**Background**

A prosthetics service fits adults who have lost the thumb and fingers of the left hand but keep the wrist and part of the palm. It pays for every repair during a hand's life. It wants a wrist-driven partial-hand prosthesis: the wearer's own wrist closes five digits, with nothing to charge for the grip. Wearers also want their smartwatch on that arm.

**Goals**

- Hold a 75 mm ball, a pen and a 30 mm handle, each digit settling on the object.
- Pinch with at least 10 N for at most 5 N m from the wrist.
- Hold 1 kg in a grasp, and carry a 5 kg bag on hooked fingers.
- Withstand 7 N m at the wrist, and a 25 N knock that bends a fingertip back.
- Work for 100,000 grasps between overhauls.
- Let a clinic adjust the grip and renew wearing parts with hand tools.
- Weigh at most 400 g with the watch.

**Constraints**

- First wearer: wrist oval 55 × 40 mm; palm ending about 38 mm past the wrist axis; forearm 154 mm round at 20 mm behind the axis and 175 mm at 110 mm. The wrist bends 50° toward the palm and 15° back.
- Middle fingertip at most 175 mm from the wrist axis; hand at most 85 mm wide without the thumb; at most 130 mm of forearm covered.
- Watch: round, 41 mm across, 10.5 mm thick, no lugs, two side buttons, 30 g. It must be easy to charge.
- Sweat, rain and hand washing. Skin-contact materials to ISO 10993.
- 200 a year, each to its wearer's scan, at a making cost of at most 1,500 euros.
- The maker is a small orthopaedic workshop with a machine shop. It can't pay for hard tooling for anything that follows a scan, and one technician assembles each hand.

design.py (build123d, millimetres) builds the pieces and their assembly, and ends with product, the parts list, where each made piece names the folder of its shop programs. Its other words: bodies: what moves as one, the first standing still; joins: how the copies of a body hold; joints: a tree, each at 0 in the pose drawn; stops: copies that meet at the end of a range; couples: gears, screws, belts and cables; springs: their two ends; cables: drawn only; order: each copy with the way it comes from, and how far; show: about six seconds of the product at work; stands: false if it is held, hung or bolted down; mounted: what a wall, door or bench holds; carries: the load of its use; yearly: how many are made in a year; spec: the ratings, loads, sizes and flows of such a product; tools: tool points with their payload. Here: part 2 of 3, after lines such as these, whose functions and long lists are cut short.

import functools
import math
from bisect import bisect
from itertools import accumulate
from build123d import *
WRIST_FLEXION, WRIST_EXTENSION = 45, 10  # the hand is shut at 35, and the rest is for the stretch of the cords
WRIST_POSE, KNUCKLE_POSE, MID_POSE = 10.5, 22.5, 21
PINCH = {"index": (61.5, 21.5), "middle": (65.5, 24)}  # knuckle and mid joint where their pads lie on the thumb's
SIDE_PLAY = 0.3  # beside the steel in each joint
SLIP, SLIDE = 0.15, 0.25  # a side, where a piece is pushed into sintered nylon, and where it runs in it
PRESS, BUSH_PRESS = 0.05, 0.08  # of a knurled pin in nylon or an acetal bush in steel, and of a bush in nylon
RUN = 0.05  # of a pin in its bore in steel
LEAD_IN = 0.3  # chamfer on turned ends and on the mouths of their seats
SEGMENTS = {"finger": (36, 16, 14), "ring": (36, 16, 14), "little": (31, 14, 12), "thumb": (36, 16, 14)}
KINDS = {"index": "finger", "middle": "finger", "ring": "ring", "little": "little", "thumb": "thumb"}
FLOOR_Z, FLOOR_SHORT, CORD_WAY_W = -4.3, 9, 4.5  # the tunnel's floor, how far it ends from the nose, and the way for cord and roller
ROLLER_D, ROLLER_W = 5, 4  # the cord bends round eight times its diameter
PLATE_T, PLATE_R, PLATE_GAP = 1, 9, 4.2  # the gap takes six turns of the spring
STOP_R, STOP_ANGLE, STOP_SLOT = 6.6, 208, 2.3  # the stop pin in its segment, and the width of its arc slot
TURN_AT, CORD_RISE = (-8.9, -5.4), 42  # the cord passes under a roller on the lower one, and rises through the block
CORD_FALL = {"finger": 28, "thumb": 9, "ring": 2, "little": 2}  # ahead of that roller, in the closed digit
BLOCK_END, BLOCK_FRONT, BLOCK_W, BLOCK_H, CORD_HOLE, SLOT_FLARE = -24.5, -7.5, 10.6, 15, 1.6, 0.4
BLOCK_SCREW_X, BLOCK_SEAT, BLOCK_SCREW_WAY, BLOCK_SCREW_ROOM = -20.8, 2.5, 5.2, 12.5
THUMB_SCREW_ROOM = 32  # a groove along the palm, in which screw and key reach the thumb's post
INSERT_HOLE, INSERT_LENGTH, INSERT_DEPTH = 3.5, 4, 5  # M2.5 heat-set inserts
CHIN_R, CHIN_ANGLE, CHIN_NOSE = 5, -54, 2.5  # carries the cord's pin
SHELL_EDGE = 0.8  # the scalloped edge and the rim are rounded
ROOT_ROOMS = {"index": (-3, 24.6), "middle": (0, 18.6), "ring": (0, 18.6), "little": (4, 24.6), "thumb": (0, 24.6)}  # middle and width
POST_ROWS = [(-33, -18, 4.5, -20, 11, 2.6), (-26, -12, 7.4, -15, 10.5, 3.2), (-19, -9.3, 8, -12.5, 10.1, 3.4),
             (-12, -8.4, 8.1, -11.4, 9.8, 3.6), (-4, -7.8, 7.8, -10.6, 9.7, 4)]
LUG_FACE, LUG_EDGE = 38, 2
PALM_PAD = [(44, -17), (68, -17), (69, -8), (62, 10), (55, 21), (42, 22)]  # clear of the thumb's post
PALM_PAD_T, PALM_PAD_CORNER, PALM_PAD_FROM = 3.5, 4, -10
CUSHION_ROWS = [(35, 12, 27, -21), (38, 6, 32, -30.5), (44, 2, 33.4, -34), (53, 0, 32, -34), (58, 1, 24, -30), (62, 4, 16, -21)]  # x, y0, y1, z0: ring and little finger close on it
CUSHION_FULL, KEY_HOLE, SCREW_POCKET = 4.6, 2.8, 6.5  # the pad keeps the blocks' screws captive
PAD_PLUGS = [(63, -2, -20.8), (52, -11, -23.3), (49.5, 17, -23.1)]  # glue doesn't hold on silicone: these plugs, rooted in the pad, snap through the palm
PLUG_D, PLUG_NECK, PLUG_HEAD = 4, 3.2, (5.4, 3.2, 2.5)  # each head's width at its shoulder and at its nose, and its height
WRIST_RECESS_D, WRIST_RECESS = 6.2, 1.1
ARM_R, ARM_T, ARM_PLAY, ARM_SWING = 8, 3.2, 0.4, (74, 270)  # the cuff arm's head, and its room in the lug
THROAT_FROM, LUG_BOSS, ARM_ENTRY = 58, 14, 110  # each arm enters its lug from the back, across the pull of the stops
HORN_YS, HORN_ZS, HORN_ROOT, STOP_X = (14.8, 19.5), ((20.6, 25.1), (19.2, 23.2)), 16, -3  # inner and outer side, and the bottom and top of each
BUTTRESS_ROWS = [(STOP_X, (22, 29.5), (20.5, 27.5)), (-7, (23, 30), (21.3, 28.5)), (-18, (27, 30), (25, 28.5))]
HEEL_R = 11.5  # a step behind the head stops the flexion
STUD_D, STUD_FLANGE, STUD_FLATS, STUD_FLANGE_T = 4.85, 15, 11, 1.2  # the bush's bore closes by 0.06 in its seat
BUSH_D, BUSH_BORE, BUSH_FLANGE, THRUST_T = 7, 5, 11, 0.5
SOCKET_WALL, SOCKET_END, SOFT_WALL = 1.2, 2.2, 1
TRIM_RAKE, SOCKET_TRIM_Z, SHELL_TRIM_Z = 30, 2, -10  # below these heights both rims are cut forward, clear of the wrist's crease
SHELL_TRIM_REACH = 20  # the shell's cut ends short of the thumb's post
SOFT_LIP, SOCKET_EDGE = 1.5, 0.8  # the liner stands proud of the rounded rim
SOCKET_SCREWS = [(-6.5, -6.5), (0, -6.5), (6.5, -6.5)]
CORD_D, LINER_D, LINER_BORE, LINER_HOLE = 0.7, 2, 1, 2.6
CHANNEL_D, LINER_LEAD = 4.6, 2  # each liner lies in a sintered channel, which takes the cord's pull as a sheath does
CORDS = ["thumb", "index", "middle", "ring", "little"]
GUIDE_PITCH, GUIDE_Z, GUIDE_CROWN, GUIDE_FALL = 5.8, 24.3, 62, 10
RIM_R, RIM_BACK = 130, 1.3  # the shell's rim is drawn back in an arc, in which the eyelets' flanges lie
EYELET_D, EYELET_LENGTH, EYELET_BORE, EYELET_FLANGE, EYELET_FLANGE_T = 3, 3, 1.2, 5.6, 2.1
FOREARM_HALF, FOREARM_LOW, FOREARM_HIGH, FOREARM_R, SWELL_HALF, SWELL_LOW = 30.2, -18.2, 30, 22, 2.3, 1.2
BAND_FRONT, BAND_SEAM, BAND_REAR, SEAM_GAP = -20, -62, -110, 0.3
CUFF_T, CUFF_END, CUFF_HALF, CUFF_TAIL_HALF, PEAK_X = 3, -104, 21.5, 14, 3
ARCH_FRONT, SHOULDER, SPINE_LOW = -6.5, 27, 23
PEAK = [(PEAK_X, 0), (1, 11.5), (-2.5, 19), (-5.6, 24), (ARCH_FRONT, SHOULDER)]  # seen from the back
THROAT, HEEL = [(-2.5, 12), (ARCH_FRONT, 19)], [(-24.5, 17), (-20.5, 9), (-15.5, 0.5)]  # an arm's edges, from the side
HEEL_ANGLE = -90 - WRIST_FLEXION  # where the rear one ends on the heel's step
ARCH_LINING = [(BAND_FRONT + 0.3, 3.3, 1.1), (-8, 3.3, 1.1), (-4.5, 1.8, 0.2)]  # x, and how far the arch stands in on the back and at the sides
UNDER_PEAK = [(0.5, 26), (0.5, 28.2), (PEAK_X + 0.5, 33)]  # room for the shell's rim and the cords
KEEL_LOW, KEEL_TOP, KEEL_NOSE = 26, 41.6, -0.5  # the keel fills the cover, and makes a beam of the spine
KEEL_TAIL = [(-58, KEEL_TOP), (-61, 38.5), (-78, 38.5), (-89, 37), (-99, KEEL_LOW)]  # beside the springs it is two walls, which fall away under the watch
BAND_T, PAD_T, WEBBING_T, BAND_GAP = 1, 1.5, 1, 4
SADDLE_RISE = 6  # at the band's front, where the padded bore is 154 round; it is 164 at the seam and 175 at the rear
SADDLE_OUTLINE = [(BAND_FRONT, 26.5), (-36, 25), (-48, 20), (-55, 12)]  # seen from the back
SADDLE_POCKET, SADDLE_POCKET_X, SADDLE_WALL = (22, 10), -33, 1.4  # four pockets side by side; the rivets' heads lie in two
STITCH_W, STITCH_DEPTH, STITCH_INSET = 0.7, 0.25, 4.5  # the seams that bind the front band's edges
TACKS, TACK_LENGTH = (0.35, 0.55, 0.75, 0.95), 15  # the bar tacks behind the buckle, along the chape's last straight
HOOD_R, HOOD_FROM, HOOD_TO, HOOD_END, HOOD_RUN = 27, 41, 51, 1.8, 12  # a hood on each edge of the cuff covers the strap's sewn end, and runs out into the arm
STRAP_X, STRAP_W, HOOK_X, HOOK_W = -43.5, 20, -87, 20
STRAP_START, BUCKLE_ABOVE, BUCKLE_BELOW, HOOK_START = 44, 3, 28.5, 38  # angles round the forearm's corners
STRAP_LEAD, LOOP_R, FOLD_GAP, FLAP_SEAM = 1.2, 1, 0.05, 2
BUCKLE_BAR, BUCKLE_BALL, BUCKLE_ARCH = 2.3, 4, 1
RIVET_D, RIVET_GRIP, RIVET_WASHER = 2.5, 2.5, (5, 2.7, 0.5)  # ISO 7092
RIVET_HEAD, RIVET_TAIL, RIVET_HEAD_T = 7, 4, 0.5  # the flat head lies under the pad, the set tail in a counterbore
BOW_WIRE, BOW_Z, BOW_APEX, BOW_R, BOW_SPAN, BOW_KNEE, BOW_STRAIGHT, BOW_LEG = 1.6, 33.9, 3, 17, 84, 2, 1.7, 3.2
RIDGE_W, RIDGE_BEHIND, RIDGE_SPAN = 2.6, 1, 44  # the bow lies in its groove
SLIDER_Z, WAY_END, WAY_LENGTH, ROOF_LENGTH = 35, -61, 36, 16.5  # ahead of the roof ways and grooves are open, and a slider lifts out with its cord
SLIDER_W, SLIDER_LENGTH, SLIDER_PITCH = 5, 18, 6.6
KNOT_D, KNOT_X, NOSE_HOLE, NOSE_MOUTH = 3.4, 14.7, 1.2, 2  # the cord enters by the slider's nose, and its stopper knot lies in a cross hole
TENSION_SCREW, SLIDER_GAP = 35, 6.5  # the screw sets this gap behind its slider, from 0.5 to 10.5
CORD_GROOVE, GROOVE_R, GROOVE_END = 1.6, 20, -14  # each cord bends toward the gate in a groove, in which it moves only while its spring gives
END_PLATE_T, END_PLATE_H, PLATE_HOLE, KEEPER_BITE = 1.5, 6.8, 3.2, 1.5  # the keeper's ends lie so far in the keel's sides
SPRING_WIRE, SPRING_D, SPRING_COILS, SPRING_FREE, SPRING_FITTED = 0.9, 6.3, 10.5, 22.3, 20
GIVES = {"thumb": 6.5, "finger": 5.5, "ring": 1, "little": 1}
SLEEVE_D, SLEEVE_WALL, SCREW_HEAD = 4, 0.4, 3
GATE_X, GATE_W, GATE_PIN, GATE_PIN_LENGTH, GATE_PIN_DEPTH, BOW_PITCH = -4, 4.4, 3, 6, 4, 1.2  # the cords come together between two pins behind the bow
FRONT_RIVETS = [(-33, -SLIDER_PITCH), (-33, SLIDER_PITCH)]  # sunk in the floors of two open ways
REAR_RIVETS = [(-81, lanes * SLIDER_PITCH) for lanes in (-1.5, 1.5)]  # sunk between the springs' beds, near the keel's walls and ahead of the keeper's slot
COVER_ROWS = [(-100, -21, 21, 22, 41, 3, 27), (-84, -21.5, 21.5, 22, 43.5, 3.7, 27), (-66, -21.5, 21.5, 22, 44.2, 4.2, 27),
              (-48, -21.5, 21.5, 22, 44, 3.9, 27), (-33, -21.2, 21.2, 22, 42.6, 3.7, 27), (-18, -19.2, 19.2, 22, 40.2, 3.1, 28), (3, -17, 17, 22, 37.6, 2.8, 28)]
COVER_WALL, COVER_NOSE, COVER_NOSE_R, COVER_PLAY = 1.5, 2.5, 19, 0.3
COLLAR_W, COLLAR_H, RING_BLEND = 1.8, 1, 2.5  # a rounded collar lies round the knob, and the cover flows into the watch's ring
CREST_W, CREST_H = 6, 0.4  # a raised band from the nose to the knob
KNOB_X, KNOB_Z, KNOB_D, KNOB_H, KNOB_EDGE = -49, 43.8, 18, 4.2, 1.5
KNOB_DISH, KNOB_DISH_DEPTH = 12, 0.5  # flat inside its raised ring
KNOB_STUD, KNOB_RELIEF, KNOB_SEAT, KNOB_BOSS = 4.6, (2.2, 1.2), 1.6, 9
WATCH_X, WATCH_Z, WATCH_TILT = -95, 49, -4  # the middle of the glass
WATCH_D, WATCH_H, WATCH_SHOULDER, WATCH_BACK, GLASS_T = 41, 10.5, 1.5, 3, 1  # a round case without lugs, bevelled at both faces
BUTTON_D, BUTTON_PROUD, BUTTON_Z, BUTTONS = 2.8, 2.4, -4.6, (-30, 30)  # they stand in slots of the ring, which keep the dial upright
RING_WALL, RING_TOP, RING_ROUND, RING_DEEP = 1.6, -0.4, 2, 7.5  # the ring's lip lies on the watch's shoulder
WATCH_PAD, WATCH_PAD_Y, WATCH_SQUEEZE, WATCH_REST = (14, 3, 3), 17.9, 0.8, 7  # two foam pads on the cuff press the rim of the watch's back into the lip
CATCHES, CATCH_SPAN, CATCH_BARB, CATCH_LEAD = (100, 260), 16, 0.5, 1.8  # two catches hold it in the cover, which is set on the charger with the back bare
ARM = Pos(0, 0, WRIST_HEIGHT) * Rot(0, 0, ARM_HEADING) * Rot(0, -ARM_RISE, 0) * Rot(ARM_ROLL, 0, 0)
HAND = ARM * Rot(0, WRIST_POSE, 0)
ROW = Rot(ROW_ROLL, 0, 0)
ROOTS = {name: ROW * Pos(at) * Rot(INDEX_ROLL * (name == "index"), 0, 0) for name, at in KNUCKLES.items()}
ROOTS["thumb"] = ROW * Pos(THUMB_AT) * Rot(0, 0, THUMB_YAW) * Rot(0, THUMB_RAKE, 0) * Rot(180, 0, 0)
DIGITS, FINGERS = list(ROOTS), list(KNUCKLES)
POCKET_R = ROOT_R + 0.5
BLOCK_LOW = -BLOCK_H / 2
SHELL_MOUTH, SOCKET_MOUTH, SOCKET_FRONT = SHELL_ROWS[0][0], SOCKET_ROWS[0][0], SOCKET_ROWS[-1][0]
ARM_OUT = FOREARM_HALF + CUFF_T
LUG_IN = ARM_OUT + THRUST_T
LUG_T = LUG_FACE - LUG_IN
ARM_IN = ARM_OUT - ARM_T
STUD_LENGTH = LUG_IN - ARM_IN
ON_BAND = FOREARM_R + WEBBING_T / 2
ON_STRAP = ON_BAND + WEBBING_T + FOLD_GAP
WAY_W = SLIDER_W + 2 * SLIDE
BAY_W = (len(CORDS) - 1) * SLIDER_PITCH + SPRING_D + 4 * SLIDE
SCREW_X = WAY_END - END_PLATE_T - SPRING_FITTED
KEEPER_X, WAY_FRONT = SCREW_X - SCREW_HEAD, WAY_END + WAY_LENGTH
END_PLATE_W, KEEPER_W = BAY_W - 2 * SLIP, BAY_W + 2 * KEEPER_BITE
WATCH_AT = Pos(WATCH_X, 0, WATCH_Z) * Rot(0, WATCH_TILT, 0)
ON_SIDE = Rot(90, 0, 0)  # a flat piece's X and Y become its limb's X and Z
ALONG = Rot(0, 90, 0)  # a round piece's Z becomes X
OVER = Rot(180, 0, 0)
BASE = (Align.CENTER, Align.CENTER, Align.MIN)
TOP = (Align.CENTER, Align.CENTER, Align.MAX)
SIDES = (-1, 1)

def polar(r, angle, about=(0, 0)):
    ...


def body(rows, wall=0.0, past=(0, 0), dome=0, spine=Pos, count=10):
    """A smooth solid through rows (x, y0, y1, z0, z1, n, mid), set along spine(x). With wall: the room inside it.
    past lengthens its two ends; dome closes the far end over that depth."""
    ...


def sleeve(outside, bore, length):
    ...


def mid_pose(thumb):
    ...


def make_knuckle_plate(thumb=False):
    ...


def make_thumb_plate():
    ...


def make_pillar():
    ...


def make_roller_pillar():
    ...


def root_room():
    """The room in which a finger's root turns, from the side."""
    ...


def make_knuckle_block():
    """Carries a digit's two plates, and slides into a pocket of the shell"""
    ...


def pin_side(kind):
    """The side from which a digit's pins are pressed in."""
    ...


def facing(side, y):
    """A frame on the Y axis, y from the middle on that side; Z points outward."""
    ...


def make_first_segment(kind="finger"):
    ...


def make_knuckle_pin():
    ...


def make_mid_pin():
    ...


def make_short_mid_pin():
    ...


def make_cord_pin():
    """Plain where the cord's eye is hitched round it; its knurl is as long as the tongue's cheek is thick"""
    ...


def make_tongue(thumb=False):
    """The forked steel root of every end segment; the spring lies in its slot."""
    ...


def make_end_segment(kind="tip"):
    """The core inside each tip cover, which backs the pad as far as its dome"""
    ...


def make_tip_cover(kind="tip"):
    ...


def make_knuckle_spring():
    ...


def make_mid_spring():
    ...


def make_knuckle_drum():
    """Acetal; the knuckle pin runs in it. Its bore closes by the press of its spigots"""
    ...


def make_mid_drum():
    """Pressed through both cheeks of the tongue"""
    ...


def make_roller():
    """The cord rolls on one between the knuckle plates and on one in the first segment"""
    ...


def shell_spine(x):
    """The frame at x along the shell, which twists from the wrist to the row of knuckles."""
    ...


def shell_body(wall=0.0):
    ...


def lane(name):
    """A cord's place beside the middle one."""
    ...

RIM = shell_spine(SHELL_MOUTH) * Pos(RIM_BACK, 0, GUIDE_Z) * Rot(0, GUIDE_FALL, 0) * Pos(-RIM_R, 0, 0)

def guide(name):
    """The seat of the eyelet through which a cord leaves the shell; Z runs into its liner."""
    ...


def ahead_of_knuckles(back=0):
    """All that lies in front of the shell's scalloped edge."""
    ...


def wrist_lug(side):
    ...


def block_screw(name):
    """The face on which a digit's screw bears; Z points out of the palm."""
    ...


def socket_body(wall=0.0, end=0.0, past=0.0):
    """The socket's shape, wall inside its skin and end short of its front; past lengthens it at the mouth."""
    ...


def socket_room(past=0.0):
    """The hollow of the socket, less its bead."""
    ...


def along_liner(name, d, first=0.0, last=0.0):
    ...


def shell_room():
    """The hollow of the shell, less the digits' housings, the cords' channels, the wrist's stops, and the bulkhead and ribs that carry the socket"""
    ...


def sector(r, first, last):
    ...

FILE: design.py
def stop_section(side, inner, outer):
    """A horn's or a buttress's section across the arm, from its bottom and top at each side."""
    points = [(side * y, z) for y, heights in zip(HORN_YS, (inner[::-1], outer)) for z in heights]
    return Polygon(*points[::side], align=None)


def horns():
    with BuildPart() as part:
        with BuildSketch(Plane(shell_spine(SHELL_MOUTH) * Plane.YZ.offset(0.5).location)):
            for side in SIDES:
                stop_section(side, *HORN_ZS)
        extrude(amount=STOP_X - SHELL_MOUTH)
        split(bisect_by=Plane(Rot(0, WRIST_EXTENSION, 0) * Plane.YZ.offset(STOP_X).location))
    return part.part


def behind_trim(x, z, width=80, reach=60):
    """All that lies behind a rim which is cut forward on the palm side from (x, z) down, as far as reach."""
    return Pos(x, 0, z) * Rot(0, -TRIM_RAKE, 0) * Box(40, width, 2 * reach, align=(Align.MAX, Align.CENTER, Align.CENTER), mode=Mode.PRIVATE)


def shell_skin():
    """The shell's body from its rim to its scalloped edge."""
    with BuildPart() as skin:
        add(shell_body())
        add(ahead_of_knuckles(), mode=Mode.SUBTRACT)
        fillet(skin.faces().sort_by(Axis.X)[-1].edges(), SHELL_EDGE)
        with Locations(RIM):
            Cylinder(RIM_R, GUIDE_Z, mode=Mode.SUBTRACT)
        fillet([e for e in skin.edges().filter_by(GeomType.BSPLINE) if e.center().X < SHELL_MOUTH + 2 * RIM_BACK], SHELL_EDGE)
    return skin.part


def make_hand_shell():
    with BuildPart() as shell:
        add(shell_skin())
        add(ROOTS["thumb"] * body(POST_ROWS, count=8))
        add([wrist_lug(side) for side in SIDES])
        add(shell_room(), mode=Mode.SUBTRACT)
        with Locations(RIM):
            Cylinder(RIM_R, GUIDE_Z, mode=Mode.SUBTRACT)

        for name, (y, width) in ROOT_ROOMS.items():  # room for the roots of the digits
            with BuildSketch(Plane(ROOTS[name] * Pos(0, y, 0) * ON_SIDE)):
                Circle(POCKET_R) if name == "thumb" else add(root_room())
            extrude(amount=width / 2, both=True, mode=Mode.SUBTRACT)
        with Locations(*[root * Pos(BLOCK_END, 0, BLOCK_LOW) for root in ROOTS.values()]):  # pockets for the knuckle blocks
            Box(-BLOCK_END, BLOCK_W + 2 * SLIP, BLOCK_H + 2 * SLIP, align=(Align.MIN, Align.CENTER, Align.MIN), mode=Mode.SUBTRACT)
        for name in DIGITS:  # for M2.5 cap screws
            with Locations(block_screw(name)):
                Cylinder(BLOCK_SCREW_WAY / 2, THUMB_SCREW_ROOM if name == "thumb" else BLOCK_SCREW_ROOM, align=BASE, mode=Mode.SUBTRACT)
                Cylinder(1.45, BLOCK_SEAT + 1, align=TOP, mode=Mode.SUBTRACT)
        for name in CORDS:  # the liner is drawn in through the empty pocket, and block and eyelet shut it in
            add(along_liner(name, LINER_HOLE, LINER_LEAD + 1, 1), mode=Mode.SUBTRACT)
            with Locations(guide(name) * Pos(0, 0, EYELET_LENGTH)):
                Cylinder(EYELET_D / 2 + RUN, EYELET_LENGTH + 1, align=TOP, mode=Mode.SUBTRACT)
            with BuildSketch(Plane(ROOTS[name] * Pos(TURN_AT[0], 0, TURN_AT[1]) * Rot(0, CORD_FALL[KINDS[name]], 0) * ON_SIDE)):  # room for the cord under its roller
                with Locations((ROLLER_D, 0)):
                    SlotCenterToCenter(2 * ROLLER_D, ROLLER_D + 2 * (CORD_D + SIDE_PLAY))
            extrude(amount=CORD_WAY_W / 2, both=True, mode=Mode.SUBTRACT)
        with Locations(*[Pos(SOCKET_FRONT, y, z) * ALONG for y, z in SOCKET_SCREWS]):
            Cylinder(INSERT_HOLE / 2, INSERT_DEPTH, align=BASE, mode=Mode.SUBTRACT)

        with Locations((SHELL_MOUTH + 0.2, 0, 0)):  # room for the socket between the lugs
            Box(2 * LUG_BOSS, 2 * ARM_IN, 3 * LUG_BOSS, align=(Align.MAX, Align.CENTER, Align.CENTER), mode=Mode.SUBTRACT)
        add(behind_trim(SHELL_MOUTH + 0.2, SHELL_TRIM_Z, 2 * ARM_IN, SHELL_TRIM_REACH), mode=Mode.SUBTRACT)
        with BuildSketch(Plane.XZ):  # room for the cuff's arms: their heels stop on the sector's lower face
            with Locations(polar(LUG_BOSS / 2, ARM_ENTRY)):
                SlotCenterToCenter(LUG_BOSS, 2 * (ARM_R + ARM_PLAY), rotation=ARM_ENTRY)
            add(sector(LUG_BOSS + 4, *ARM_SWING))
        extrude(amount=LUG_IN, both=True, mode=Mode.SUBTRACT)
        with BuildSketch(Plane.XZ):  # each stud's flange slides in with its arm, and is held by its flats
            with Locations(polar(LUG_BOSS / 2, ARM_ENTRY)):
                SlotCenterToCenter(LUG_BOSS, STUD_FLANGE + 2 * SLIP, rotation=ARM_ENTRY)
            Rectangle(4 * LUG_BOSS, STUD_FLATS + 2 * SLIP, rotation=ARM_ENTRY, mode=Mode.INTERSECT)
        extrude(amount=LUG_IN + STUD_FLANGE_T, both=True, mode=Mode.SUBTRACT)
        with Locations(*[facing(side, LUG_IN) for side in SIDES]):  # for M3 screws
            Cylinder(1.7, LUG_T, align=BASE, mode=Mode.SUBTRACT)
        with Locations(*[facing(side, LUG_FACE - WRIST_RECESS) for side in SIDES]):
            Cylinder(WRIST_RECESS_D / 2, LUG_T, align=BASE, mode=Mode.SUBTRACT)
        add(ROW * palm_pad_plugs(), mode=Mode.SUBTRACT)
        add(horns())
    return shell.part


def palm_pad_plugs():
    """The headed plugs on the pad's back, and their holes in the shell."""
    shoulder, nose, height = PLUG_HEAD
    with BuildPart() as plugs:
        with Locations(*PAD_PLUGS):
            Cylinder(PLUG_D / 2, PLUG_NECK, align=BASE)
        with Locations(*[(x, y, z + PLUG_NECK) for x, y, z in PAD_PLUGS]):
            Cone(shoulder / 2, nose / 2, height, align=BASE)
    return plugs.part


def palm_pad_blank():
    with BuildPart() as blank:
        with BuildSketch(Plane.XY.offset(PALM_PAD_FROM)) as outline:
            Polygon(*PALM_PAD, align=None)
            fillet(outline.vertices(), PALM_PAD_CORNER)
        extrude(amount=-20)
        add(ROW.inverse() * shell_body(-PALM_PAD_T), mode=Mode.INTERSECT)
        add(body([(*row, 0, CUSHION_FULL, PALM_PAD_FROM + 1) for row in CUSHION_ROWS]))
        split(bisect_by=Plane.XY.offset(PALM_PAD_FROM), keep=Keep.BOTTOM)
        with Locations(*[ROW.inverse() * block_screw(name) for name in FINGERS[1:]]):
            Cylinder(KEY_HOLE / 2, 60, mode=Mode.SUBTRACT)
    return blank.part


def palm_pad_seat():
    """The palm, and the room in which the screws under the pad are undone."""
    with BuildPart() as seat:
        add(ROW.inverse() * shell_body())
        with Locations(*[ROW.inverse() * block_screw(name) for name in FINGERS[1:]]):
            Cylinder(BLOCK_SCREW_WAY / 2 + SIDE_PLAY, 2 * SCREW_POCKET)
    return seat.part


def make_palm_pad():
    """Grips what the fingers press on the palm, and lets a key reach their screws"""
    with BuildPart() as pad:
        add(palm_pad_blank())
        add(palm_pad_seat(), mode=Mode.SUBTRACT)
        add(palm_pad_plugs())
    return pad.part


def socket_screw(y, z):
    """The face in which a screw's head lies flush; Z points to the wrist."""
    return Pos(SOCKET_FRONT - SOCKET_END, y, z) * Rot(0, -90, 0)


def make_socket():
    with BuildPart() as socket:
        add(socket_body())
        add(behind_trim(SOCKET_MOUTH, SOCKET_TRIM_Z), mode=Mode.SUBTRACT)
        fillet([e for e in socket.edges().filter_by(GeomType.BSPLINE) if e.center().X < SOCKET_FRONT / 2 and abs(e.center().Y) < ARM_R], SOCKET_EDGE)
        add(socket_room(0.5), mode=Mode.SUBTRACT)
        with Locations(*[socket_screw(y, z) for y, z in SOCKET_SCREWS]):  # for M2.5 countersunk screws
            Cone(1.4, 2.8, 1.4, align=TOP, mode=Mode.SUBTRACT)
            Cylinder(1.4, SOCKET_END, align=TOP, mode=Mode.SUBTRACT)
    return socket.part


def make_soft_liner():
    with BuildPart() as liner:
        add(socket_room(SOFT_LIP))
        add(socket_body(SOCKET_WALL + SOFT_WALL, SOCKET_END + SOFT_WALL, SOFT_LIP + 0.5), mode=Mode.SUBTRACT)
        add(behind_trim(SOCKET_MOUTH - SOFT_LIP, SOCKET_TRIM_Z), mode=Mode.SUBTRACT)
    return liner.part


def make_cord_liner(name):
    with BuildPart() as liner:
        add(along_liner(name, LINER_D, last=-0.1))
        add(along_liner(name, LINER_BORE, 1, 1), mode=Mode.SUBTRACT)
    return liner.part


def make_eyelet():
    """A polished ceramic thread guide; the cord bends over the quarter round of its flange, below z = 0."""
    r, bore, flange, face = EYELET_D / 2, EYELET_BORE / 2, EYELET_FLANGE / 2, -EYELET_FLANGE_T
    with BuildPart() as eyelet:
        with BuildSketch(Plane.XZ):
            with BuildLine():
                flare = TangentArc((bore, 0), (bore - face, face), tangent=(0, -1))
                edge = TangentArc(flare @ 1, (flange, flange - bore + 2 * face), tangent=flare % 1)
                Polyline(edge @ 1, (flange, 0), (r, 0), (r, EYELET_LENGTH), (bore, EYELET_LENGTH), flare @ 0)
            make_face()
        revolve(axis=Axis.Z)
    return eyelet.part


# ======== Wrist

def make_wrist_stud():
    """The wrist's pivot, tapped M3; its flange, below z = 0, is screwed against the lug"""
    r, flange, back = STUD_D / 2, STUD_FLANGE / 2, -STUD_FLANGE_T
    with BuildPart() as stud:
        with BuildSketch(Plane.XZ):
            Polygon((1.5, back), (flange, back), (flange, 0), (r, 0), (r, STUD_LENGTH - LEAD_IN), (r - LEAD_IN, STUD_LENGTH), (1.5, STUD_LENGTH), align=None)
        revolve(axis=Axis.Z)
        Box(2 * STUD_FLANGE, STUD_FLATS, 2 * STUD_FLANGE, mode=Mode.INTERSECT)
    return stud.part


def make_wrist_bush():
    """Its flange, below z = 0, lies between the cuff's arm and the shell's lug."""
    r, bore, flange = (BUSH_D + BUSH_PRESS) / 2, BUSH_BORE / 2, BUSH_FLANGE / 2
    with BuildPart() as bush:
        with BuildSketch(Plane.XZ):
            Polygon((bore, -THRUST_T), (flange, -THRUST_T), (flange, 0), (r, 0), (r, ARM_T - LEAD_IN), (r - LEAD_IN, ARM_T), (bore, ARM_T), align=None)
        revolve(axis=Axis.Z)
    return bush.part


# ======== Cuff

def oval(x):
    """The outside of the bands at x: half width and bottom."""
    share = max((x - BAND_SEAM) / (BAND_REAR - BAND_SEAM), 0)
    return FOREARM_HALF + SWELL_HALF * share, FOREARM_LOW - SWELL_LOW * share


def round_forearm(rows):
    """The forearm through rows (x, how much it is grown there on the back, and at the sides), with its sides drawn on past the palm."""
    with BuildPart() as part:
        for x, back, side in rows:
            with BuildSketch(Plane.YZ.offset(x)):
                with Locations((0, FOREARM_HIGH + back)):
                    RectangleRounded(2 * (oval(x)[0] + side), 80, FOREARM_R + back, align=(Align.CENTER, Align.MAX))
        loft(ruled=True)
    return part.part


def cuff_skin(t, x0, x1):
    return round_forearm([(x, t, t) for x in (x0, BAND_SEAM, x1)])


def bow_foot():
    """The end of the bow's arc, and the place of its leg."""
    end = polar(BOW_R, BOW_SPAN / 2, (BOW_APEX - BOW_R, 0))
    return end, polar(BOW_STRAIGHT + BOW_KNEE, BOW_SPAN / 2 + 90, end)


def rivets():
    """The faces on which the rivets' flat heads bear, inside the bands."""
    return [Pos(x, y, FOREARM_HIGH - BAND_T) for x, y in FRONT_RIVETS + REAR_RIVETS]


def gate_pins():
    """The floors of the gate pins' holes."""
    return [Pos(GATE_X, side * (GATE_W + GATE_PIN) / 2, SLIDER_Z - CORD_GROOVE / 2 - GATE_PIN_DEPTH) for side in SIDES]


def watch_pads():
    """The faces on which the watch's pads are glued."""
    return [WATCH_AT * Pos(0, side * WATCH_PAD_Y, WATCH_SQUEEZE - WATCH_PAD[2] - WATCH_H) for side in SIDES]


def cord_groove(name):
    """A cord's middle line from the front of its way to the gate: an arc and a straight."""
    y, side = lane(name) * SLIDER_PITCH, math.copysign(1, lane(name))
    centre, gate = (WAY_FRONT, y - side * GROOVE_R), (GATE_X, lane(name) * CORD_D)
    leaves = polar(GROOVE_R, math.degrees(math.atan2(gate[1] - centre[1], gate[0] - centre[0]) + side * math.acos(GROOVE_R / math.dist(centre, gate))), centre)
    with BuildLine() as line:
        if lane(name):
            TangentArc((WAY_FRONT, y), leaves, tangent=(1, 0))
        Line(leaves, gate)
    return line.wire()


def keel():
    """Fills the cover from the watch to the nose, with the bay of the springs and the boss of the knob"""
    with BuildPart() as part:
        add(body(COVER_ROWS, COVER_WALL + COVER_PLAY, past=(1, 1)))
        with BuildSketch(Plane.XZ):
            Polygon((PEAK_X, KEEL_LOW), (PEAK_X, KEEL_TOP), *KEEL_TAIL, align=None)
        extrude(amount=CUFF_HALF, both=True, mode=Mode.INTERSECT)
        with BuildSketch():
            with Locations((KEEL_NOSE - COVER_NOSE_R, 0)):
                Circle(COVER_NOSE_R)
                Rectangle(-CUFF_END, 2 * CUFF_HALF, align=(Align.MAX, Align.CENTER))
            with Locations((WAY_END, 0)):
                Rectangle(-CUFF_END, BAY_W, align=(Align.MAX, Align.CENTER), mode=Mode.SUBTRACT)
        extrude(amount=WATCH_Z, mode=Mode.INTERSECT)
        with Locations((KNOB_X, 0, KNOB_Z - KNOB_SEAT)):
            Cylinder(KNOB_BOSS / 2, KNOB_SEAT + 1, align=TOP)
    return part.part


def cord_ways():
    """The sliders' ways, the cords' grooves and the table of the gate; behind the ways the beds of springs and plates"""
    lanes, floor, table = [lane(name) * SLIDER_PITCH for name in CORDS], SLIDER_Z - WAY_W / 2, SLIDER_Z - CORD_GROOVE / 2
    above = (Align.MIN, Align.CENTER, Align.MIN)
    with BuildPart() as ways:
        with Locations(*[(WAY_END - 1, y, floor) for y in lanes]):
            Box(WAY_LENGTH + 1, WAY_W, WAY_W, align=above)
        with Locations(*[(WAY_END + ROOF_LENGTH, y, floor) for y in lanes]):
            Box(WAY_LENGTH - ROOF_LENGTH, WAY_W, 2 * WAY_W, align=above)
        with Locations((GROOVE_END, 0, table)):
            Box(PEAK_X - GROOVE_END, 2 * CUFF_HALF, 2 * WAY_W, align=above)
        with BuildSketch(Plane.XY.offset(table)):
            for name in CORDS:
                SlotArc(cord_groove(name), CORD_GROOVE)
        extrude(amount=2 * WAY_W)
        with Locations(*[Pos(WAY_END - 1, y, SLIDER_Z) * ALONG for y in lanes]):
            Cylinder(SPRING_D / 2 + SLIP, WAY_END - CUFF_END, align=TOP)
        for x, width in ((WAY_END, BAY_W), (KEEPER_X + RUN, KEEPER_W + 2 * SLIP)):
            with Locations((x, 0, SLIDER_Z - END_PLATE_H / 2)):
                Box(END_PLATE_T + SLIP, width, 2 * END_PLATE_H, align=(Align.MAX, Align.CENTER, Align.MIN))
        with Locations((KNOB_X, 0, SLIDER_Z)):  # for the knob's M3 insert
            Cylinder(2, 2 * SLIDER_W, align=BASE)
        with Locations(*gate_pins()):
            Cylinder((GATE_PIN - PRESS) / 2, GATE_PIN_LENGTH, align=BASE)
    return ways.part


def strap_hood():
    corner, end = (FOREARM_HALF - FOREARM_R, FOREARM_HIGH - FOREARM_R), STRAP_W / 2 + HOOD_END
    with BuildPart() as hood:
        for x, r in ((-end, HOOD_R), (end, HOOD_R), (end + HOOD_RUN, FOREARM_R + CUFF_T - SLIP)):
            with BuildSketch(Plane.YZ.offset(STRAP_X + x)):
                with Locations(corner):
                    Polygon((0, 0), polar(r, HOOD_FROM), polar(r, HOOD_TO), polar(FOREARM_R + CUFF_T - SLIP, HOOD_TO + 6), align=None)
                    Circle(FOREARM_R, mode=Mode.SUBTRACT)
        loft(ruled=True)
        with BuildSketch(Plane.YZ.offset(STRAP_X)):
            with Locations(corner):
                add(sector(ON_STRAP + WEBBING_T / 2 + SIDE_PLAY, 0, 94 - STRAP_START))
        extrude(amount=STRAP_W / 2 + SIDE_PLAY, both=True, mode=Mode.SUBTRACT)
    return hood.part


def buttress(side):
    with BuildPart() as part:
        for x, inner, outer in BUTTRESS_ROWS:
            with BuildSketch(Plane.YZ.offset(x)):
                stop_section(side, inner, outer)
        loft(ruled=True)
    return part.part

def make_cuff():
    ahead, behind, far, bow_centre = LUG_BOSS + 2, CUFF_END - 5, 45, (BOW_APEX - BOW_R, 0)
    hood_x = STRAP_X + STRAP_W / 2 + SIDE_PLAY
    with BuildPart() as cuff:
        add(cuff_skin(CUFF_T, CUFF_END - 1, LUG_BOSS + 1))
        add(keel())
        with BuildSketch(Plane.XY.offset(BOW_Z)):  # ridge behind the bow
            with BuildLine(mode=Mode.PRIVATE) as ridge:
                CenterArc(bow_centre, BOW_R - RIDGE_BEHIND, -RIDGE_SPAN / 2, RIDGE_SPAN)
            SlotArc(ridge.edge(), RIDGE_W)
        extrude(amount=-2)
        with Locations((*bow_centre, BOW_Z)):
            Torus(BOW_R, (BOW_WIRE + RUN) / 2, mode=Mode.SUBTRACT, major_angle=2 * RIDGE_SPAN, rotation=(0, 0, -RIDGE_SPAN), align=None)
        add(round_forearm([(x, 0, 0) for x in (CUFF_END - 2, BAND_SEAM, ARCH_LINING[0][0])]), mode=Mode.SUBTRACT)
        add(round_forearm([(x, -back, -side) for x, back, side in (*ARCH_LINING, (ahead, *ARCH_LINING[-1][1:]))]), mode=Mode.SUBTRACT)
        with BuildSketch(Plane.XZ):
            Polygon(*UNDER_PEAK[::-1], (PEAK_X + 0.5, UNDER_PEAK[0][1]), align=None)
        extrude(amount=CUFF_HALF, both=True, mode=Mode.SUBTRACT)

        with BuildSketch():  # seen from the back: arch and spine
            Polygon((hood_x, far), (hood_x, CUFF_HALF), (CUFF_END + 10, CUFF_HALF), (CUFF_END, CUFF_TAIL_HALF), (CUFF_END, 0), (ahead, 0), (ahead, far), align=None)
            mirror(about=Plane.XZ)
        extrude(amount=far, both=True, mode=Mode.INTERSECT)
        with BuildSketch(Plane.XZ):  # seen from the side: the arms with their heels
            with BuildLine():
                below = CenterArc((0, 0), ARM_R, HEEL_ANGLE, THROAT_FROM - HEEL_ANGLE)
                throat = Spline(below @ 1, *THROAT, tangents=(below % 1, (0, 1)))
                Polyline(throat @ 1, (ahead, THROAT[-1][1]), (ahead, far), (behind, far), (behind, SPINE_LOW), (hood_x, SPINE_LOW))
                heel = Spline((hood_x, SPINE_LOW), *HEEL, polar(HEEL_R, HEEL_ANGLE), tangents=((1, 0), below % 0))
                Line(heel @ 1, below @ 0)
            make_face()
        extrude(amount=far, both=True, mode=Mode.INTERSECT)
        with BuildSketch(Plane.XY.offset(THROAT[-1][1])):  # the peak over the wrist
            with BuildLine():
                peak = Spline(*PEAK, tangents=((0, 1), (0, 1)))
                Polyline(peak @ 1, (ARCH_FRONT, far), (ahead, far), (ahead, 0), peak @ 0)
            make_face()
            mirror(about=Plane.XZ)
        extrude(amount=far, mode=Mode.SUBTRACT)

        add([buttress(side) for side in SIDES])
        add([strap_hood(), mirror(strap_hood(), Plane.XZ, mode=Mode.PRIVATE)])
        with Locations(*watch_pads()):  # a rest for each pad stands on the keel's wall
            Box(*WATCH_PAD[:2], WATCH_REST, align=TOP)
        add(cord_ways(), mode=Mode.SUBTRACT)
        with Locations(*[facing(side, ARM_OUT) for side in SIDES]):
            CounterSinkHole(BUSH_D / 2, BUSH_D / 2 + LEAD_IN, 2 * ARM_T, 90)
        with Locations(*rivets()):
            Cylinder(RIVET_D / 2 + SLIP, RIVET_GRIP, align=BASE, mode=Mode.SUBTRACT)
        with Locations(*[place * Pos(0, 0, RIVET_GRIP - RIVET_WASHER[2]) for place in rivets()]):
            Cylinder(RIVET_WASHER[0] / 2 + SLIP, CUFF_T, align=BASE, mode=Mode.SUBTRACT)
        x, y = bow_foot()[1]
        with Locations((x, y, BOW_Z), (x, -y, BOW_Z)):
            Cylinder(BOW_WIRE / 2 + SLIP, BOW_LEG + BOW_KNEE + 0.5, align=TOP, mode=Mode.SUBTRACT)
    return cuff.part


def make_bow():
    """The cords slide over it where they cross the wrist."""
    (ax, ay), (fx, fy) = bow_foot()
    knee = polar(BOW_STRAIGHT, BOW_SPAN / 2 + 90, (ax, ay))
    with BuildPart() as bow:
        with BuildLine() as path:
            ThreePointArc((ax, -ay, BOW_Z), (BOW_APEX, 0, BOW_Z), (ax, ay, BOW_Z))
            for side in SIDES[::-1]:
                straight = Line((ax, side * ay, BOW_Z), (knee[0], side * knee[1], BOW_Z))
                bend = TangentArc(straight @ 1, (fx, side * fy, BOW_Z - BOW_KNEE), tangent=straight % 1)
                leg = Line(bend @ 1, (fx, side * fy, BOW_Z - BOW_KNEE - BOW_LEG))
        with BuildSketch(Plane(leg @ 1, z_dir=(0, 0, 1))):
            Circle(BOW_WIRE / 2)
        sweep(path=path.wire())
    return bow.part


def tension_screw(name):
    """The face on which a cord's screw bears; Z points to the elbow."""
    return Pos(SCREW_X, lane(name) * SLIDER_PITCH, SLIDER_Z) * Rot(0, -90, 0)


def lane_plate(width):
    with BuildPart() as plate:
        with BuildSketch():
            SlotOverall(width, END_PLATE_H)
            with GridLocations(SLIDER_PITCH, 0, len(CORDS), 1):
                Circle(PLATE_HOLE / 2, mode=Mode.SUBTRACT)
        extrude(amount=END_PLATE_T)
    return plate.part


def make_end_plate():
    """Closes the ways, and bears the sliders' springs and their sleeves"""
    return lane_plate(END_PLATE_W)


def make_keeper():
    """The screws' heads rest on it, which keeps the springs preloaded; the key reaches them through its holes"""
    return lane_plate(KEEPER_W)


def make_slider_spring():
    return sleeve(SPRING_D, SPRING_D - 2 * SPRING_WIRE, SPRING_FITTED)


def make_stop_sleeve(kind="finger"):
    """Bonded under its screw's head with retaining compound; it meets the end plate before the spring round it is solid"""
    return sleeve(SLEEVE_D, SLEEVE_D - 2 * SLEEVE_WALL, SPRING_FITTED - GIVES[kind])


def make_long_stop_sleeve():
    return make_stop_sleeve("ring")


def make_thumb_stop_sleeve():
    return make_stop_sleeve("thumb")


def make_slider():
    """Square bar along Z, tapped M3 from z = 0 into the hole for the cord's knot"""
    with BuildPart() as slider:
        Box(SLIDER_W, SLIDER_W, SLIDER_LENGTH, align=BASE)
        Cylinder(1.5, KNOT_X, align=BASE, mode=Mode.SUBTRACT)
        with Locations(Pos(0, 0, KNOT_X) * ALONG):
            Cylinder(KNOT_D / 2, SLIDER_W, mode=Mode.SUBTRACT)
        with Locations((0, 0, SLIDER_LENGTH)):
            CounterSinkHole(NOSE_HOLE / 2, NOSE_MOUTH / 2, SLIDER_LENGTH - KNOT_X, 90)
    return slider.part


def make_cuff_cover():
    seat_r, lip_r, deep = WATCH_D / 2 + SLIDE, WATCH_D / 2 - WATCH_SHOULDER + SIDE_PLAY, 24
    with BuildPart() as room:
        add(body(COVER_ROWS, COVER_WALL, past=(1, 1)))
        with Locations(WATCH_AT * Pos(0, 0, -RING_DEEP)):
            Cylinder(seat_r + RING_WALL - 0.1, deep, align=BASE, mode=Mode.SUBTRACT)
        with Locations((KNOB_X, 0, KNOB_Z - KNOB_SEAT)):
            Cylinder(KNOB_D / 2 + 1, KNOB_H, align=BASE, mode=Mode.SUBTRACT)
    with BuildPart() as crest:
        add(body(COVER_ROWS, -CREST_H))
        with Locations((KNOB_X, 0, FOREARM_HIGH)):
            Box(COVER_NOSE + 0.2 - KNOB_X, CREST_W, deep, align=(Align.MIN, Align.CENTER, Align.MIN), mode=Mode.INTERSECT)
    with BuildPart() as ring:
        with Locations((0, 0, RING_TOP)):
            Cylinder(seat_r + RING_WALL, deep, align=TOP)
        fillet(ring.edges().sort_by(Axis.Z)[-1], RING_ROUND)
    with BuildPart() as seat:  # the 41 mm watch goes in from beneath, and each of its buttons up a slot
        with BuildSketch(Plane.XZ):
            lip = -GLASS_T - SIDE_PLAY
            Polygon((0, -deep), (seat_r, -deep), (seat_r, lip + lip_r - seat_r), (lip_r, lip), (lip_r, 1), (0, 1), align=None)
        revolve(axis=Axis.Z)
        with BuildSketch(*[Plane.YZ.rotated((0, 0, angle)) for angle in BUTTONS]):
            with Locations((0, BUTTON_Z - WATCH_H / 2)):
                SlotCenterToCenter(WATCH_H, BUTTON_D + 2 * SLIP, rotation=90)
        extrude(amount=WATCH_D / 2 + BUTTON_PROUD + SIDE_PLAY)
    with BuildPart() as catch:  # lies under the bevel of the watch's back; the ring goes oval to let it pass
        with BuildSketch(Plane.XZ):
            root, nose = seat_r + SLIP, WATCH_D / 2 - CATCH_BARB
            z = WATCH_BACK - WATCH_H - CATCH_BARB - SLIP
            Polygon((nose, z), (root, z - CATCH_LEAD), (root, z + root - nose), align=None)
        revolve(axis=Axis.Z, revolution_arc=CATCH_SPAN)
    with BuildPart() as collar:
        with Locations((KNOB_X, 0, KNOB_Z + COLLAR_H)):
            Cylinder(KNOB_D / 2 + COLLAR_W, KNOB_H, align=TOP)
        fillet(collar.edges().sort_by(Axis.Z)[-1], COLLAR_H)
    with BuildPart() as cover:
        add(body(COVER_ROWS))
        add(WATCH_AT * ring.part)
        fillet([e for e in cover.edges(Select.NEW) if e.center().Z > FOREARM_HIGH], RING_BLEND)
        add([crest.part, collar.part])
        add(room.part, mode=Mode.SUBTRACT)
        with BuildSketch():  # the rounded nose
            with Locations((COVER_NOSE, 0)):
                Rectangle(COVER_NOSE_R + 3, 2 * CUFF_HALF + 1)
            with Locations((COVER_NOSE - COVER_NOSE_R, 0)):
                Circle(COVER_NOSE_R, mode=Mode.SUBTRACT)
        extrude(amount=WATCH_Z, mode=Mode.SUBTRACT)
        add(cuff_skin(CUFF_T + COVER_PLAY, BAND_REAR - deep, PEAK_X + 1), mode=Mode.SUBTRACT)
        add(WATCH_AT * seat.part, mode=Mode.SUBTRACT)
        add([WATCH_AT * Rot(0, 0, angle - CATCH_SPAN / 2) * catch.part for angle in CATCHES])
        with Locations((KNOB_X, 0, KNOB_Z)):
            Cylinder(KNOB_D / 2 + 0.4, KNOB_H, align=BASE, mode=Mode.SUBTRACT)
            Cylinder(1.7, KNOB_STUD, align=TOP, mode=Mode.SUBTRACT)
    return cover.part


def make_knob():
    """Screws the cover down, so that watch and tension screws are uncovered by hand; its stud is M3."""
    r, (neck, relief), dish = KNOB_D / 2, KNOB_RELIEF, KNOB_H - KNOB_DISH_DEPTH
    with BuildPart() as knob:
        with BuildSketch(Plane.XZ) as profile:
            Polygon((0, -KNOB_STUD), (1.1, -KNOB_STUD), (1.5, 0.4 - KNOB_STUD), (1.5, -relief), (neck / 2, -relief), (neck / 2, 0), (r - LEAD_IN, 0),
                    (r, LEAD_IN), (r, KNOB_H), (KNOB_DISH / 2, KNOB_H), (KNOB_DISH / 2, dish), (0, dish), align=None)
            fillet(profile.vertices().group_by(Axis.X)[-1].sort_by(Axis.Y)[-1], KNOB_EDGE)
        revolve(axis=Axis.Z)
    return knob.part


def make_watch_case():
    r = WATCH_D / 2
    with BuildPart() as case:
        with BuildSketch(Plane.XZ):
            Polygon((0, -WATCH_H), (r - WATCH_BACK, -WATCH_H), (r, WATCH_BACK - WATCH_H), (r, -GLASS_T - WATCH_SHOULDER), (r - WATCH_SHOULDER, -GLASS_T), (0, -GLASS_T), align=None)
        revolve(axis=Axis.Z)
        with Locations(*[Rot(0, 0, angle) * Pos(r + BUTTON_PROUD, 0, BUTTON_Z) * ALONG for angle in BUTTONS]):
            Cylinder(BUTTON_D / 2, BUTTON_PROUD + 1, align=TOP)
    return case.part


def make_watch_glass():
    with BuildPart() as glass:
        Cylinder(WATCH_D / 2 - WATCH_SHOULDER, GLASS_T, align=TOP)
        chamfer(glass.edges().group_by(Axis.Z)[-1], GLASS_T / 3)
    return glass.part


def make_watch_pad():
    with BuildPart() as pad:
        Box(*WATCH_PAD, align=BASE)
    return pad.part


# ======== Bands and straps

def course(path, offset=0.0, parts=2):
    """Walks a strip's middle line round the forearm. A step is a straight, or a bend (degrees to the left, middle radius).
    Gives the points of each step, offset to the left."""
    at, heading, steps = path
    for step in steps:
        if isinstance(step, tuple):
            angle, r = step[0], math.copysign(step[1], step[0])
            centre = polar(r, heading + 90, at)
            yield [polar(r - offset, heading - 90 + angle * k / parts, centre) for k in range(parts + 1)]
            at, heading = polar(r, heading - 90 + angle, centre), heading + angle
        else:
            end = polar(step, heading, at)
            yield [polar(offset, heading + 90, p) for p in (at, end)]
            at = end


def flats(x):
    """The straight parts of the forearm's section at x: across the back, and down each side."""
    half, low = oval(x)
    return 2 * (half - FOREARM_R), FOREARM_HIGH - low - 2 * FOREARM_R


def wrap_path(x, depth, drop=0.0):
    """Round the forearm at a depth under the bands' outside, lower by drop on the back, and open on the palm side."""
    (under, side), r = flats(x), FOREARM_R - depth
    end, side, low, high = (under - BAND_GAP) / 2, side - drop / 2, (90, r), (90, r - drop / 2)
    return (BAND_GAP / 2, oval(x)[1] + depth), 0, [end, low, side, high, under + drop, high, side, low, end]


def saddle_drop(x):
    return SADDLE_RISE * (x - BAND_SEAM) / (BAND_FRONT - BAND_SEAM)


def from_shoulder(x, angle, hand=1):
    """The start of webbing that lies on the band, an angle past the back: on the thumb's side, or with hand = -1 on the other."""
    heading = 90 + hand * (90 + angle)
    return polar(-STRAP_LEAD, heading, polar(ON_BAND, 90 + hand * angle, (-hand * flats(x)[0] / 2, FOREARM_HIGH - FOREARM_R))), heading


def fold(hand):
    """Webbing that leaves the band, goes round a bar of the buckle and comes down on itself: its steps, and the angle that it has come back by then."""
    r = LOOP_R + WEBBING_T / 2
    reach = math.hypot(ON_BAND + r, STRAP_LEAD)
    back = math.degrees(math.acos((ON_STRAP - r) / reach) - math.asin(STRAP_LEAD / reach))
    return [STRAP_LEAD, (-hand * (180 + back), r), math.sqrt(reach**2 - (ON_STRAP - r) ** 2)], back


def chape_path(x):
    """Holds the buckle; its end is folded back and bar-tacked through both layers and the band."""
    (loop, back), angle = fold(1), 90 - BUCKLE_ABOVE - STRAP_START
    return *from_shoulder(x, STRAP_START), [STRAP_LEAD, (angle, ON_BAND), *loop, (back - angle, ON_STRAP), STRAP_LEAD]


def strap_path(x):
    """From the little finger's side under the forearm, through the buckle, and 69 mm back on itself, where it grips by hook and loop."""
    (under, side), (loop, back), angle = flats(x), fold(-1), 90 - BUCKLE_BELOW
    return *from_shoulder(x, STRAP_START, -1), [STRAP_LEAD, (STRAP_START - 90, ON_BAND), side, (-90, ON_BAND), under, (-angle, ON_BAND),
                                                *loop, (angle - back, ON_STRAP), under, (90, ON_STRAP), STRAP_LEAD]


def hook_path(x):
    """Runs on under the flap as far as the band's gap."""
    under, side = flats(x)
    return *from_shoulder(x, HOOK_START), [STRAP_LEAD, (90 - HOOK_START, ON_BAND), side, (90, ON_BAND), (under - BAND_GAP) / 2]


def flap_path(x):
    """Loop tape, sewn on the little finger's side and pressed onto the hooks on the thumb's."""
    (back, side), bend = flats(x), (90, ON_BAND + WEBBING_T)
    return (-oval(x)[0] - 1.5 * WEBBING_T, FOREARM_HIGH - FOREARM_R + FLAP_SEAM), 270, [side + FLAP_SEAM, bend, back - WEBBING_T, bend, side]


FRONT_X, REAR_X = (BAND_SEAM, BAND_FRONT), (BAND_REAR, BAND_SEAM - SEAM_GAP)
STRAP_XS, HOOK_XS = ((x - w / 2, x + w / 2) for x, w in ((STRAP_X, STRAP_W), (HOOK_X, HOOK_W)))
STRIPS = {  # thickness, from and to along the arm, path, rivets, their holes
    "front_band": (BAND_T, FRONT_X, lambda x: wrap_path(x, BAND_T / 2), FRONT_RIVETS, RIVET_D + 0.1),
    "rear_band": (BAND_T, REAR_X, lambda x: wrap_path(x, BAND_T / 2), REAR_RIVETS, RIVET_D + 0.1),
    "front_pad": (PAD_T, FRONT_X, lambda x: wrap_path(x, BAND_T + PAD_T / 2, saddle_drop(x)), [], 0),
    "rear_pad": (PAD_T, REAR_X, lambda x: wrap_path(x, BAND_T + PAD_T / 2), [], 0),
    "buckle_chape": (WEBBING_T, STRAP_XS, chape_path, [], 0),
    "buckle_strap": (WEBBING_T, STRAP_XS, strap_path, [], 0),
    "hook_patch": (WEBBING_T, HOOK_XS, hook_path, [], 0),
    "closing_flap": (WEBBING_T, REAR_X, flap_path, [], 0)}


def strip_section(path, left, right):
    """The face between two offsets from a path."""
    left, right = list(course(path, left)), list(course(path, right))
    with BuildSketch() as sketch:
        with BuildLine():
            for points in left + right + [[left[0][0], right[0][0]], [left[-1][-1], right[-1][-1]]]:
                ThreePointArc(*points) if len(points) == 3 else Line(*points)
        make_face()
    return sketch.sketch


def strip(name):
    t, (x0, x1), path, holes, hole_d = STRIPS[name]
    swells = path(x0) != path(x1)
    with BuildPart() as part:
        for x in (x0, x1) if swells else (x0,):
            with BuildSketch(Plane.YZ.offset(x)):
                add(strip_section(path(x), t / 2, -t / 2))
        if swells:
            loft(ruled=True)
        else:
            extrude(amount=x1 - x0, dir=(1, 0, 0))
        for at in holes:
            with Locations((*at, FOREARM_HIGH + 1)):
                Cylinder(hole_d / 2, 10, align=TOP, mode=Mode.SUBTRACT)
    return part.part


def make_front_band():
    """A seam binds each edge, and its thread sinks into the fabric."""
    with BuildPart() as band:
        add(strip("front_band"))
        for x in (BAND_SEAM + STITCH_INSET, BAND_FRONT - STITCH_INSET / 2):
            with BuildSketch(Plane.YZ.offset(x)):
                add(strip_section(wrap_path(x, 0), STITCH_DEPTH, -STITCH_DEPTH))
            extrude(amount=STITCH_W / 2, both=True, mode=Mode.SUBTRACT)
    return band.part


def make_rear_band():
    return strip("rear_band")


def under_saddle(skin=0.0):
    """The forearm with its pad, grown by skin."""
    with BuildPart() as limb:
        for x in (BAND_SEAM, BAND_FRONT + 1):
            with BuildSketch(Plane.YZ.offset(x)):
                with Locations((0, FOREARM_HIGH - BAND_T - saddle_drop(x) + skin)):
                    RectangleRounded(2 * (FOREARM_HALF - BAND_T + skin), 60, FOREARM_R - BAND_T - saddle_drop(x) / 2 + skin, align=(Align.CENTER, Align.MAX))
        loft(ruled=True)
    return limb.part


def make_saddle():
    """A wedge between the front band and its pad; it ends where it would be too thin to sinter"""
    with BuildPart() as pockets:
        with Locations((SADDLE_POCKET_X, 0, 0)):
            with GridLocations(0, SADDLE_POCKET[1] + SADDLE_WALL, 1, 4):
                Box(*SADDLE_POCKET, FOREARM_HIGH, align=BASE)
        add(under_saddle(SADDLE_WALL), mode=Mode.SUBTRACT)
    with BuildPart() as saddle:
        add(round_forearm([(x, -BAND_T, -BAND_T) for x in FRONT_X]))
        with BuildSketch():
            Polygon(*SADDLE_OUTLINE, *[(x, -y) for x, y in SADDLE_OUTLINE[::-1]], align=None)
        extrude(amount=FOREARM_HIGH, mode=Mode.INTERSECT)
        add([under_saddle(), pockets.part], mode=Mode.SUBTRACT)
    return saddle.part


def make_front_pad():
    return strip("front_pad")


def make_rear_pad():
    return strip("rear_pad")


def make_buckle_chape():
    first, last = (Vector(STRAP_X, *p) for p in list(course(chape_path(STRAP_X), (WEBBING_T + STITCH_W) / 2 - STITCH_DEPTH))[4])
    with BuildPart() as chape:
        add(strip("buckle_chape"))
        with Locations(*[Pos(first + (last - first) * share) * ALONG for share in TACKS]):
            Cylinder(STITCH_W / 2, TACK_LENGTH, mode=Mode.SUBTRACT)
    return chape.part


def make_buckle_strap():
    return strip("buckle_strap")


def make_hook_patch():
    return strip("hook_patch")


def make_closing_flap():
    return strip("closing_flap")


def buckle_bars():
    """The middles of the two loops that hold the buckle."""
    return [Vector(STRAP_X, *list(course(path(STRAP_X), side * (LOOP_R + WEBBING_T / 2)))[step][0]) for path, side, step in ((chape_path, -1, 3), (strap_path, 1, 7))]


def make_buckle():
    """For 20 mm webbing: end bars along X, two arched side bars, and a roller between balls. Z points off the arm."""
    a, b = buckle_bars()
    reach, side_x, arch = (a - b).length / 2, (STRAP_W + BUCKLE_BAR + SIDE_PLAY) / 2, BUCKLE_ARCH
    with BuildPart() as buckle:
        for x in (side_x, -side_x):
            with BuildLine() as path:
                bar = ThreePointArc((x, -reach - 1.2, -0.35), (x, 0, arch), (x, reach + 1.2, -0.35))
            with BuildSketch(Plane(bar @ 0, z_dir=bar % 0)):
                Circle(BUCKLE_BAR / 2)
            sweep(path=path.wire())
        with Locations(Pos(0, reach, 0) * ALONG, Pos(0, -reach, 0) * ALONG):
            Cylinder(LOOP_R - 0.05, 2 * side_x)
        with Locations(Pos(0, 0, arch) * ALONG):
            Cylinder(BUCKLE_BAR / 2 - 0.05, 2 * side_x)
        with Locations((side_x, 0, arch), (-side_x, 0, arch)):
            Sphere(BUCKLE_BALL / 2)
    return buckle.part


def buckle_place():
    a, b = buckle_bars()
    return Plane((a + b) / 2, x_dir=(1, 0, 0), z_dir=Vector(1, 0, 0).cross(a - b)).location


# ======== Standard parts

def make_solid_pin(d, length):
    """ISO 2338."""
    with BuildPart() as pin:
        Cylinder(d / 2, length, align=BASE)
        chamfer(pin.edges().filter_by(GeomType.CIRCLE), d / 10)
    return pin.part


def make_spring_pin(d, length):
    """ISO 8750 or the heavy ISO 8748, as it sits: it springs open into a drilled hole."""
    with BuildPart() as pin:
        Cylinder(d / 2, length, align=BASE)
        chamfer(pin.edges().filter_by(GeomType.CIRCLE), d / 10)
        Hole(d / 4)
    return pin.part


def make_screw(d, length, head):
    """Socket screws: ISO 4762 "cap", ISO 7380 "button" and ISO 10642 "sunk"."""
    r = d / 2
    top, key = {"cap": (d, d - 0.5), "button": (0.55 * d, 2), "sunk": (0, 1.5)}[head]
    head_r = {"cap": d - 0.25, "button": 0.95 * d, "sunk": 1.12 * d}[head]
    with BuildPart() as screw:
        with BuildSketch(Plane.XZ):
            with BuildLine():
                Polyline((0, top), (0, -length), (r - 0.3, -length), (r, 0.3 - length), (r, r - head_r if head == "sunk" else 0), (head_r, 0))
                if head == "cap":
                    Polyline((head_r, 0), (head_r, top - 0.25), (head_r - 0.25, top), (0, top))
                elif head == "button":
                    Line((head_r, 0), (head_r, 0.25))
                    RadiusArc((head_r, 0.25), (1.25, top), -3)
                    Line((1.25, top), (0, top))
                else:
                    Line((head_r, 0), (0, 0))
            make_face()
        revolve(axis=Axis.Z)
        with BuildSketch(Plane.XY.offset(top)):
            RegularPolygon(key / 2, 6, major_radius=False)
        extrude(amount=-0.4 * d, mode=Mode.SUBTRACT)
    return screw.part


def make_insert(d, length):
    with BuildPart() as insert:
        Cylinder((d + 1) / 2, length, align=TOP)
        Hole(d / 2)
    return insert.part


def make_rivet():
    """A flat-headed belt rivet, with its tail set over the washer."""
    r, head, tail = RIVET_D / 2, RIVET_HEAD / 2, RIVET_TAIL / 2
    with BuildPart() as rivet:
        with BuildSketch(Plane.XZ):
            Polygon((0, -RIVET_HEAD_T), (head - RIVET_HEAD_T, -RIVET_HEAD_T), (head, 0), (r, 0), (r, RIVET_GRIP), (tail, RIVET_GRIP),
                    (tail - LEAD_IN, RIVET_GRIP + RIVET_HEAD_T), (0, RIVET_GRIP + RIVET_HEAD_T), align=None)
        revolve(axis=Axis.Z)
    return rivet.part


# ======== Places of the limbs as the hand stands

ROOT = {name: HAND * ROOTS[name] for name in DIGITS}
FIRST = {name: ROOT[name] * Rot(0, KNUCKLE_POSE, 0) for name in DIGITS}
NOSE = {name: FIRST[name] * Pos(SEGMENTS[KINDS[name]][0], 0, 0) for name in DIGITS}
END = {name: NOSE[name] * Rot(0, mid_pose(name == "thumb"), 0) for name in DIGITS}
LONG_FINGERS, WIDE, PLAIN_TIPS = ["index", "middle", "ring"], ["index", "middle", "ring", "thumb"], ["index", "ring"]


def across(place, length, at=(0, 0)):
    """The place of a pin or sleeve that lies across a limb, centred on it."""
    return place * Pos(at[0], length / 2, at[1]) * ON_SIDE


def pressed_in(place, name, length, at=(0, 0)):
    """The place of a knurled pin in the middle of its segment, with its knurl on the side that it came from."""
    return place[name] * Pos(at[0], 0, at[1]) * facing(pin_side(KINDS[name]), -length / 2)


def slider_place(name):
    return tension_screw(name) * Pos(0, 0, SCREW_X - WAY_END - SLIDER_GAP) * OVER


if __name__ == "__main__":
    plate, thumb_plate, block, tongue, core = make_knuckle_plate(), make_thumb_plate(), make_knuckle_block(), make_tongue(), make_end_segment()
    segment, tip, slider, stud, bush = make_first_segment(), make_tip_cover(), make_slider(), make_wrist_stud(), make_wrist_bush()
    knuckle_spring, mid_spring, knuckle_drum, mid_drum = make_knuckle_spring(), make_mid_spring(), make_knuckle_drum(), make_mid_drum()
    knuckle_pin, mid_pin, short_mid_pin, pillar = make_knuckle_pin(), make_mid_pin(), make_short_mid_pin(), make_pillar()
    slider_spring, stop_sleeve, long_sleeve, watch_pad, eyelet = make_slider_spring(), make_stop_sleeve(), make_long_stop_sleeve(), make_watch_pad(), make_eyelet()
    roller, roller_pillar, cord_pin = make_roller(), make_roller_pillar(), make_cord_pin()
    solid_pin, spring_pin, screw = (functools.cache(make) for make in (make_solid_pin, make_spring_pin, make_screw))
    insert, rivet, washer = make_insert(2.5, INSERT_LENGTH), make_rivet(), sleeve(*RIVET_WASHER)
    root_w, little_root_w = SEGMENTS["finger"][1], SEGMENTS["little"][1]
    plate_ys, stop_at, chin = (-PLATE_GAP / 2, PLATE_GAP / 2 + PLATE_T), polar(STOP_R, STOP_ANGLE), polar(CHIN_R, CHIN_ANGLE)
    assembly = Compound(children=[
        ARM * make_cuff(),  # Cuff-1
        ARM * make_cuff_cover(),  # Cuff cover-1
        ARM * Pos(KNOB_X, 0, KNOB_Z) * make_knob(),  # Knob-1
        ARM * Pos(KNOB_X, 0, KNOB_Z - KNOB_SEAT) * make_insert(3, 3),  # Knob insert-1
        ARM * WATCH_AT * make_watch_case(),  # Watch case-1
        ARM * WATCH_AT * make_watch_glass(),  # Watch glass-1
        *[ARM * place * watch_pad for place in watch_pads()],  # Watch pad
        ARM * make_bow(),  # Bow-1
        *[ARM * place * solid_pin(GATE_PIN, GATE_PIN_LENGTH) for place in gate_pins()],  # Gate pin
        ARM * Plane.YZ.location * Pos(0, SLIDER_Z, WAY_END - END_PLATE_T) * make_end_plate(),  # End plate-1
        ARM * Plane.YZ.location * Pos(0, SLIDER_Z, KEEPER_X - END_PLATE_T) * make_keeper(),  # Keeper-1
        *[ARM * slider_place(name) * slider for name in DIGITS],  # Slider
        *[ARM * tension_screw(name) * OVER * slider_spring for name in DIGITS],  # Slider spring
        *[ARM * tension_screw(name) * OVER * stop_sleeve for name in PINCH],  # Stop sleeve
        *[ARM * tension_screw(name) * OVER * long_sleeve for name in ("ring", "little")],  # Long stop sleeve
        ARM * tension_screw("thumb") * OVER * make_thumb_stop_sleeve(),  # Thumb stop sleeve-1
        *[ARM * tension_screw(name) * screw(3, TENSION_SCREW, "cap") for name in DIGITS],  # Tension screw
        ARM * make_front_band(),  # Front band-1
        ARM * make_saddle(),  # Saddle-1
        ARM * make_front_pad(),  # Front pad-1
        ARM * make_buckle_chape(),  # Buckle chape-1
        ARM * make_buckle_strap(),  # Buckle strap-1
        ARM * buckle_place() * make_buckle(),  # Buckle-1
        ARM * make_rear_band(),  # Rear band-1
        ARM * make_rear_pad(),  # Rear pad-1
        ARM * make_hook_patch(),  # Hook patch-1
        ARM * make_closing_flap(),  # Closing flap-1
        *[ARM * place * rivet for place in rivets()],  # Rivet
        *[ARM * place * Pos(0, 0, RIVET_GRIP - RIVET_WASHER[2]) * washer for place in rivets()],  # Rivet washer
        *[ARM * facing(side, ARM_OUT) * OVER * bush for side in SIDES],  # Wrist bush
        *[HAND * Rot(0, -ARM_ENTRY, 0) * facing(side, LUG_IN) * OVER * stud for side in SIDES],  # Wrist stud
        *[HAND * facing(side, LUG_FACE - WRIST_RECESS) * screw(3, 6, "button") for side in SIDES],  # Wrist screw
        HAND * make_hand_shell(),  # Hand shell-1
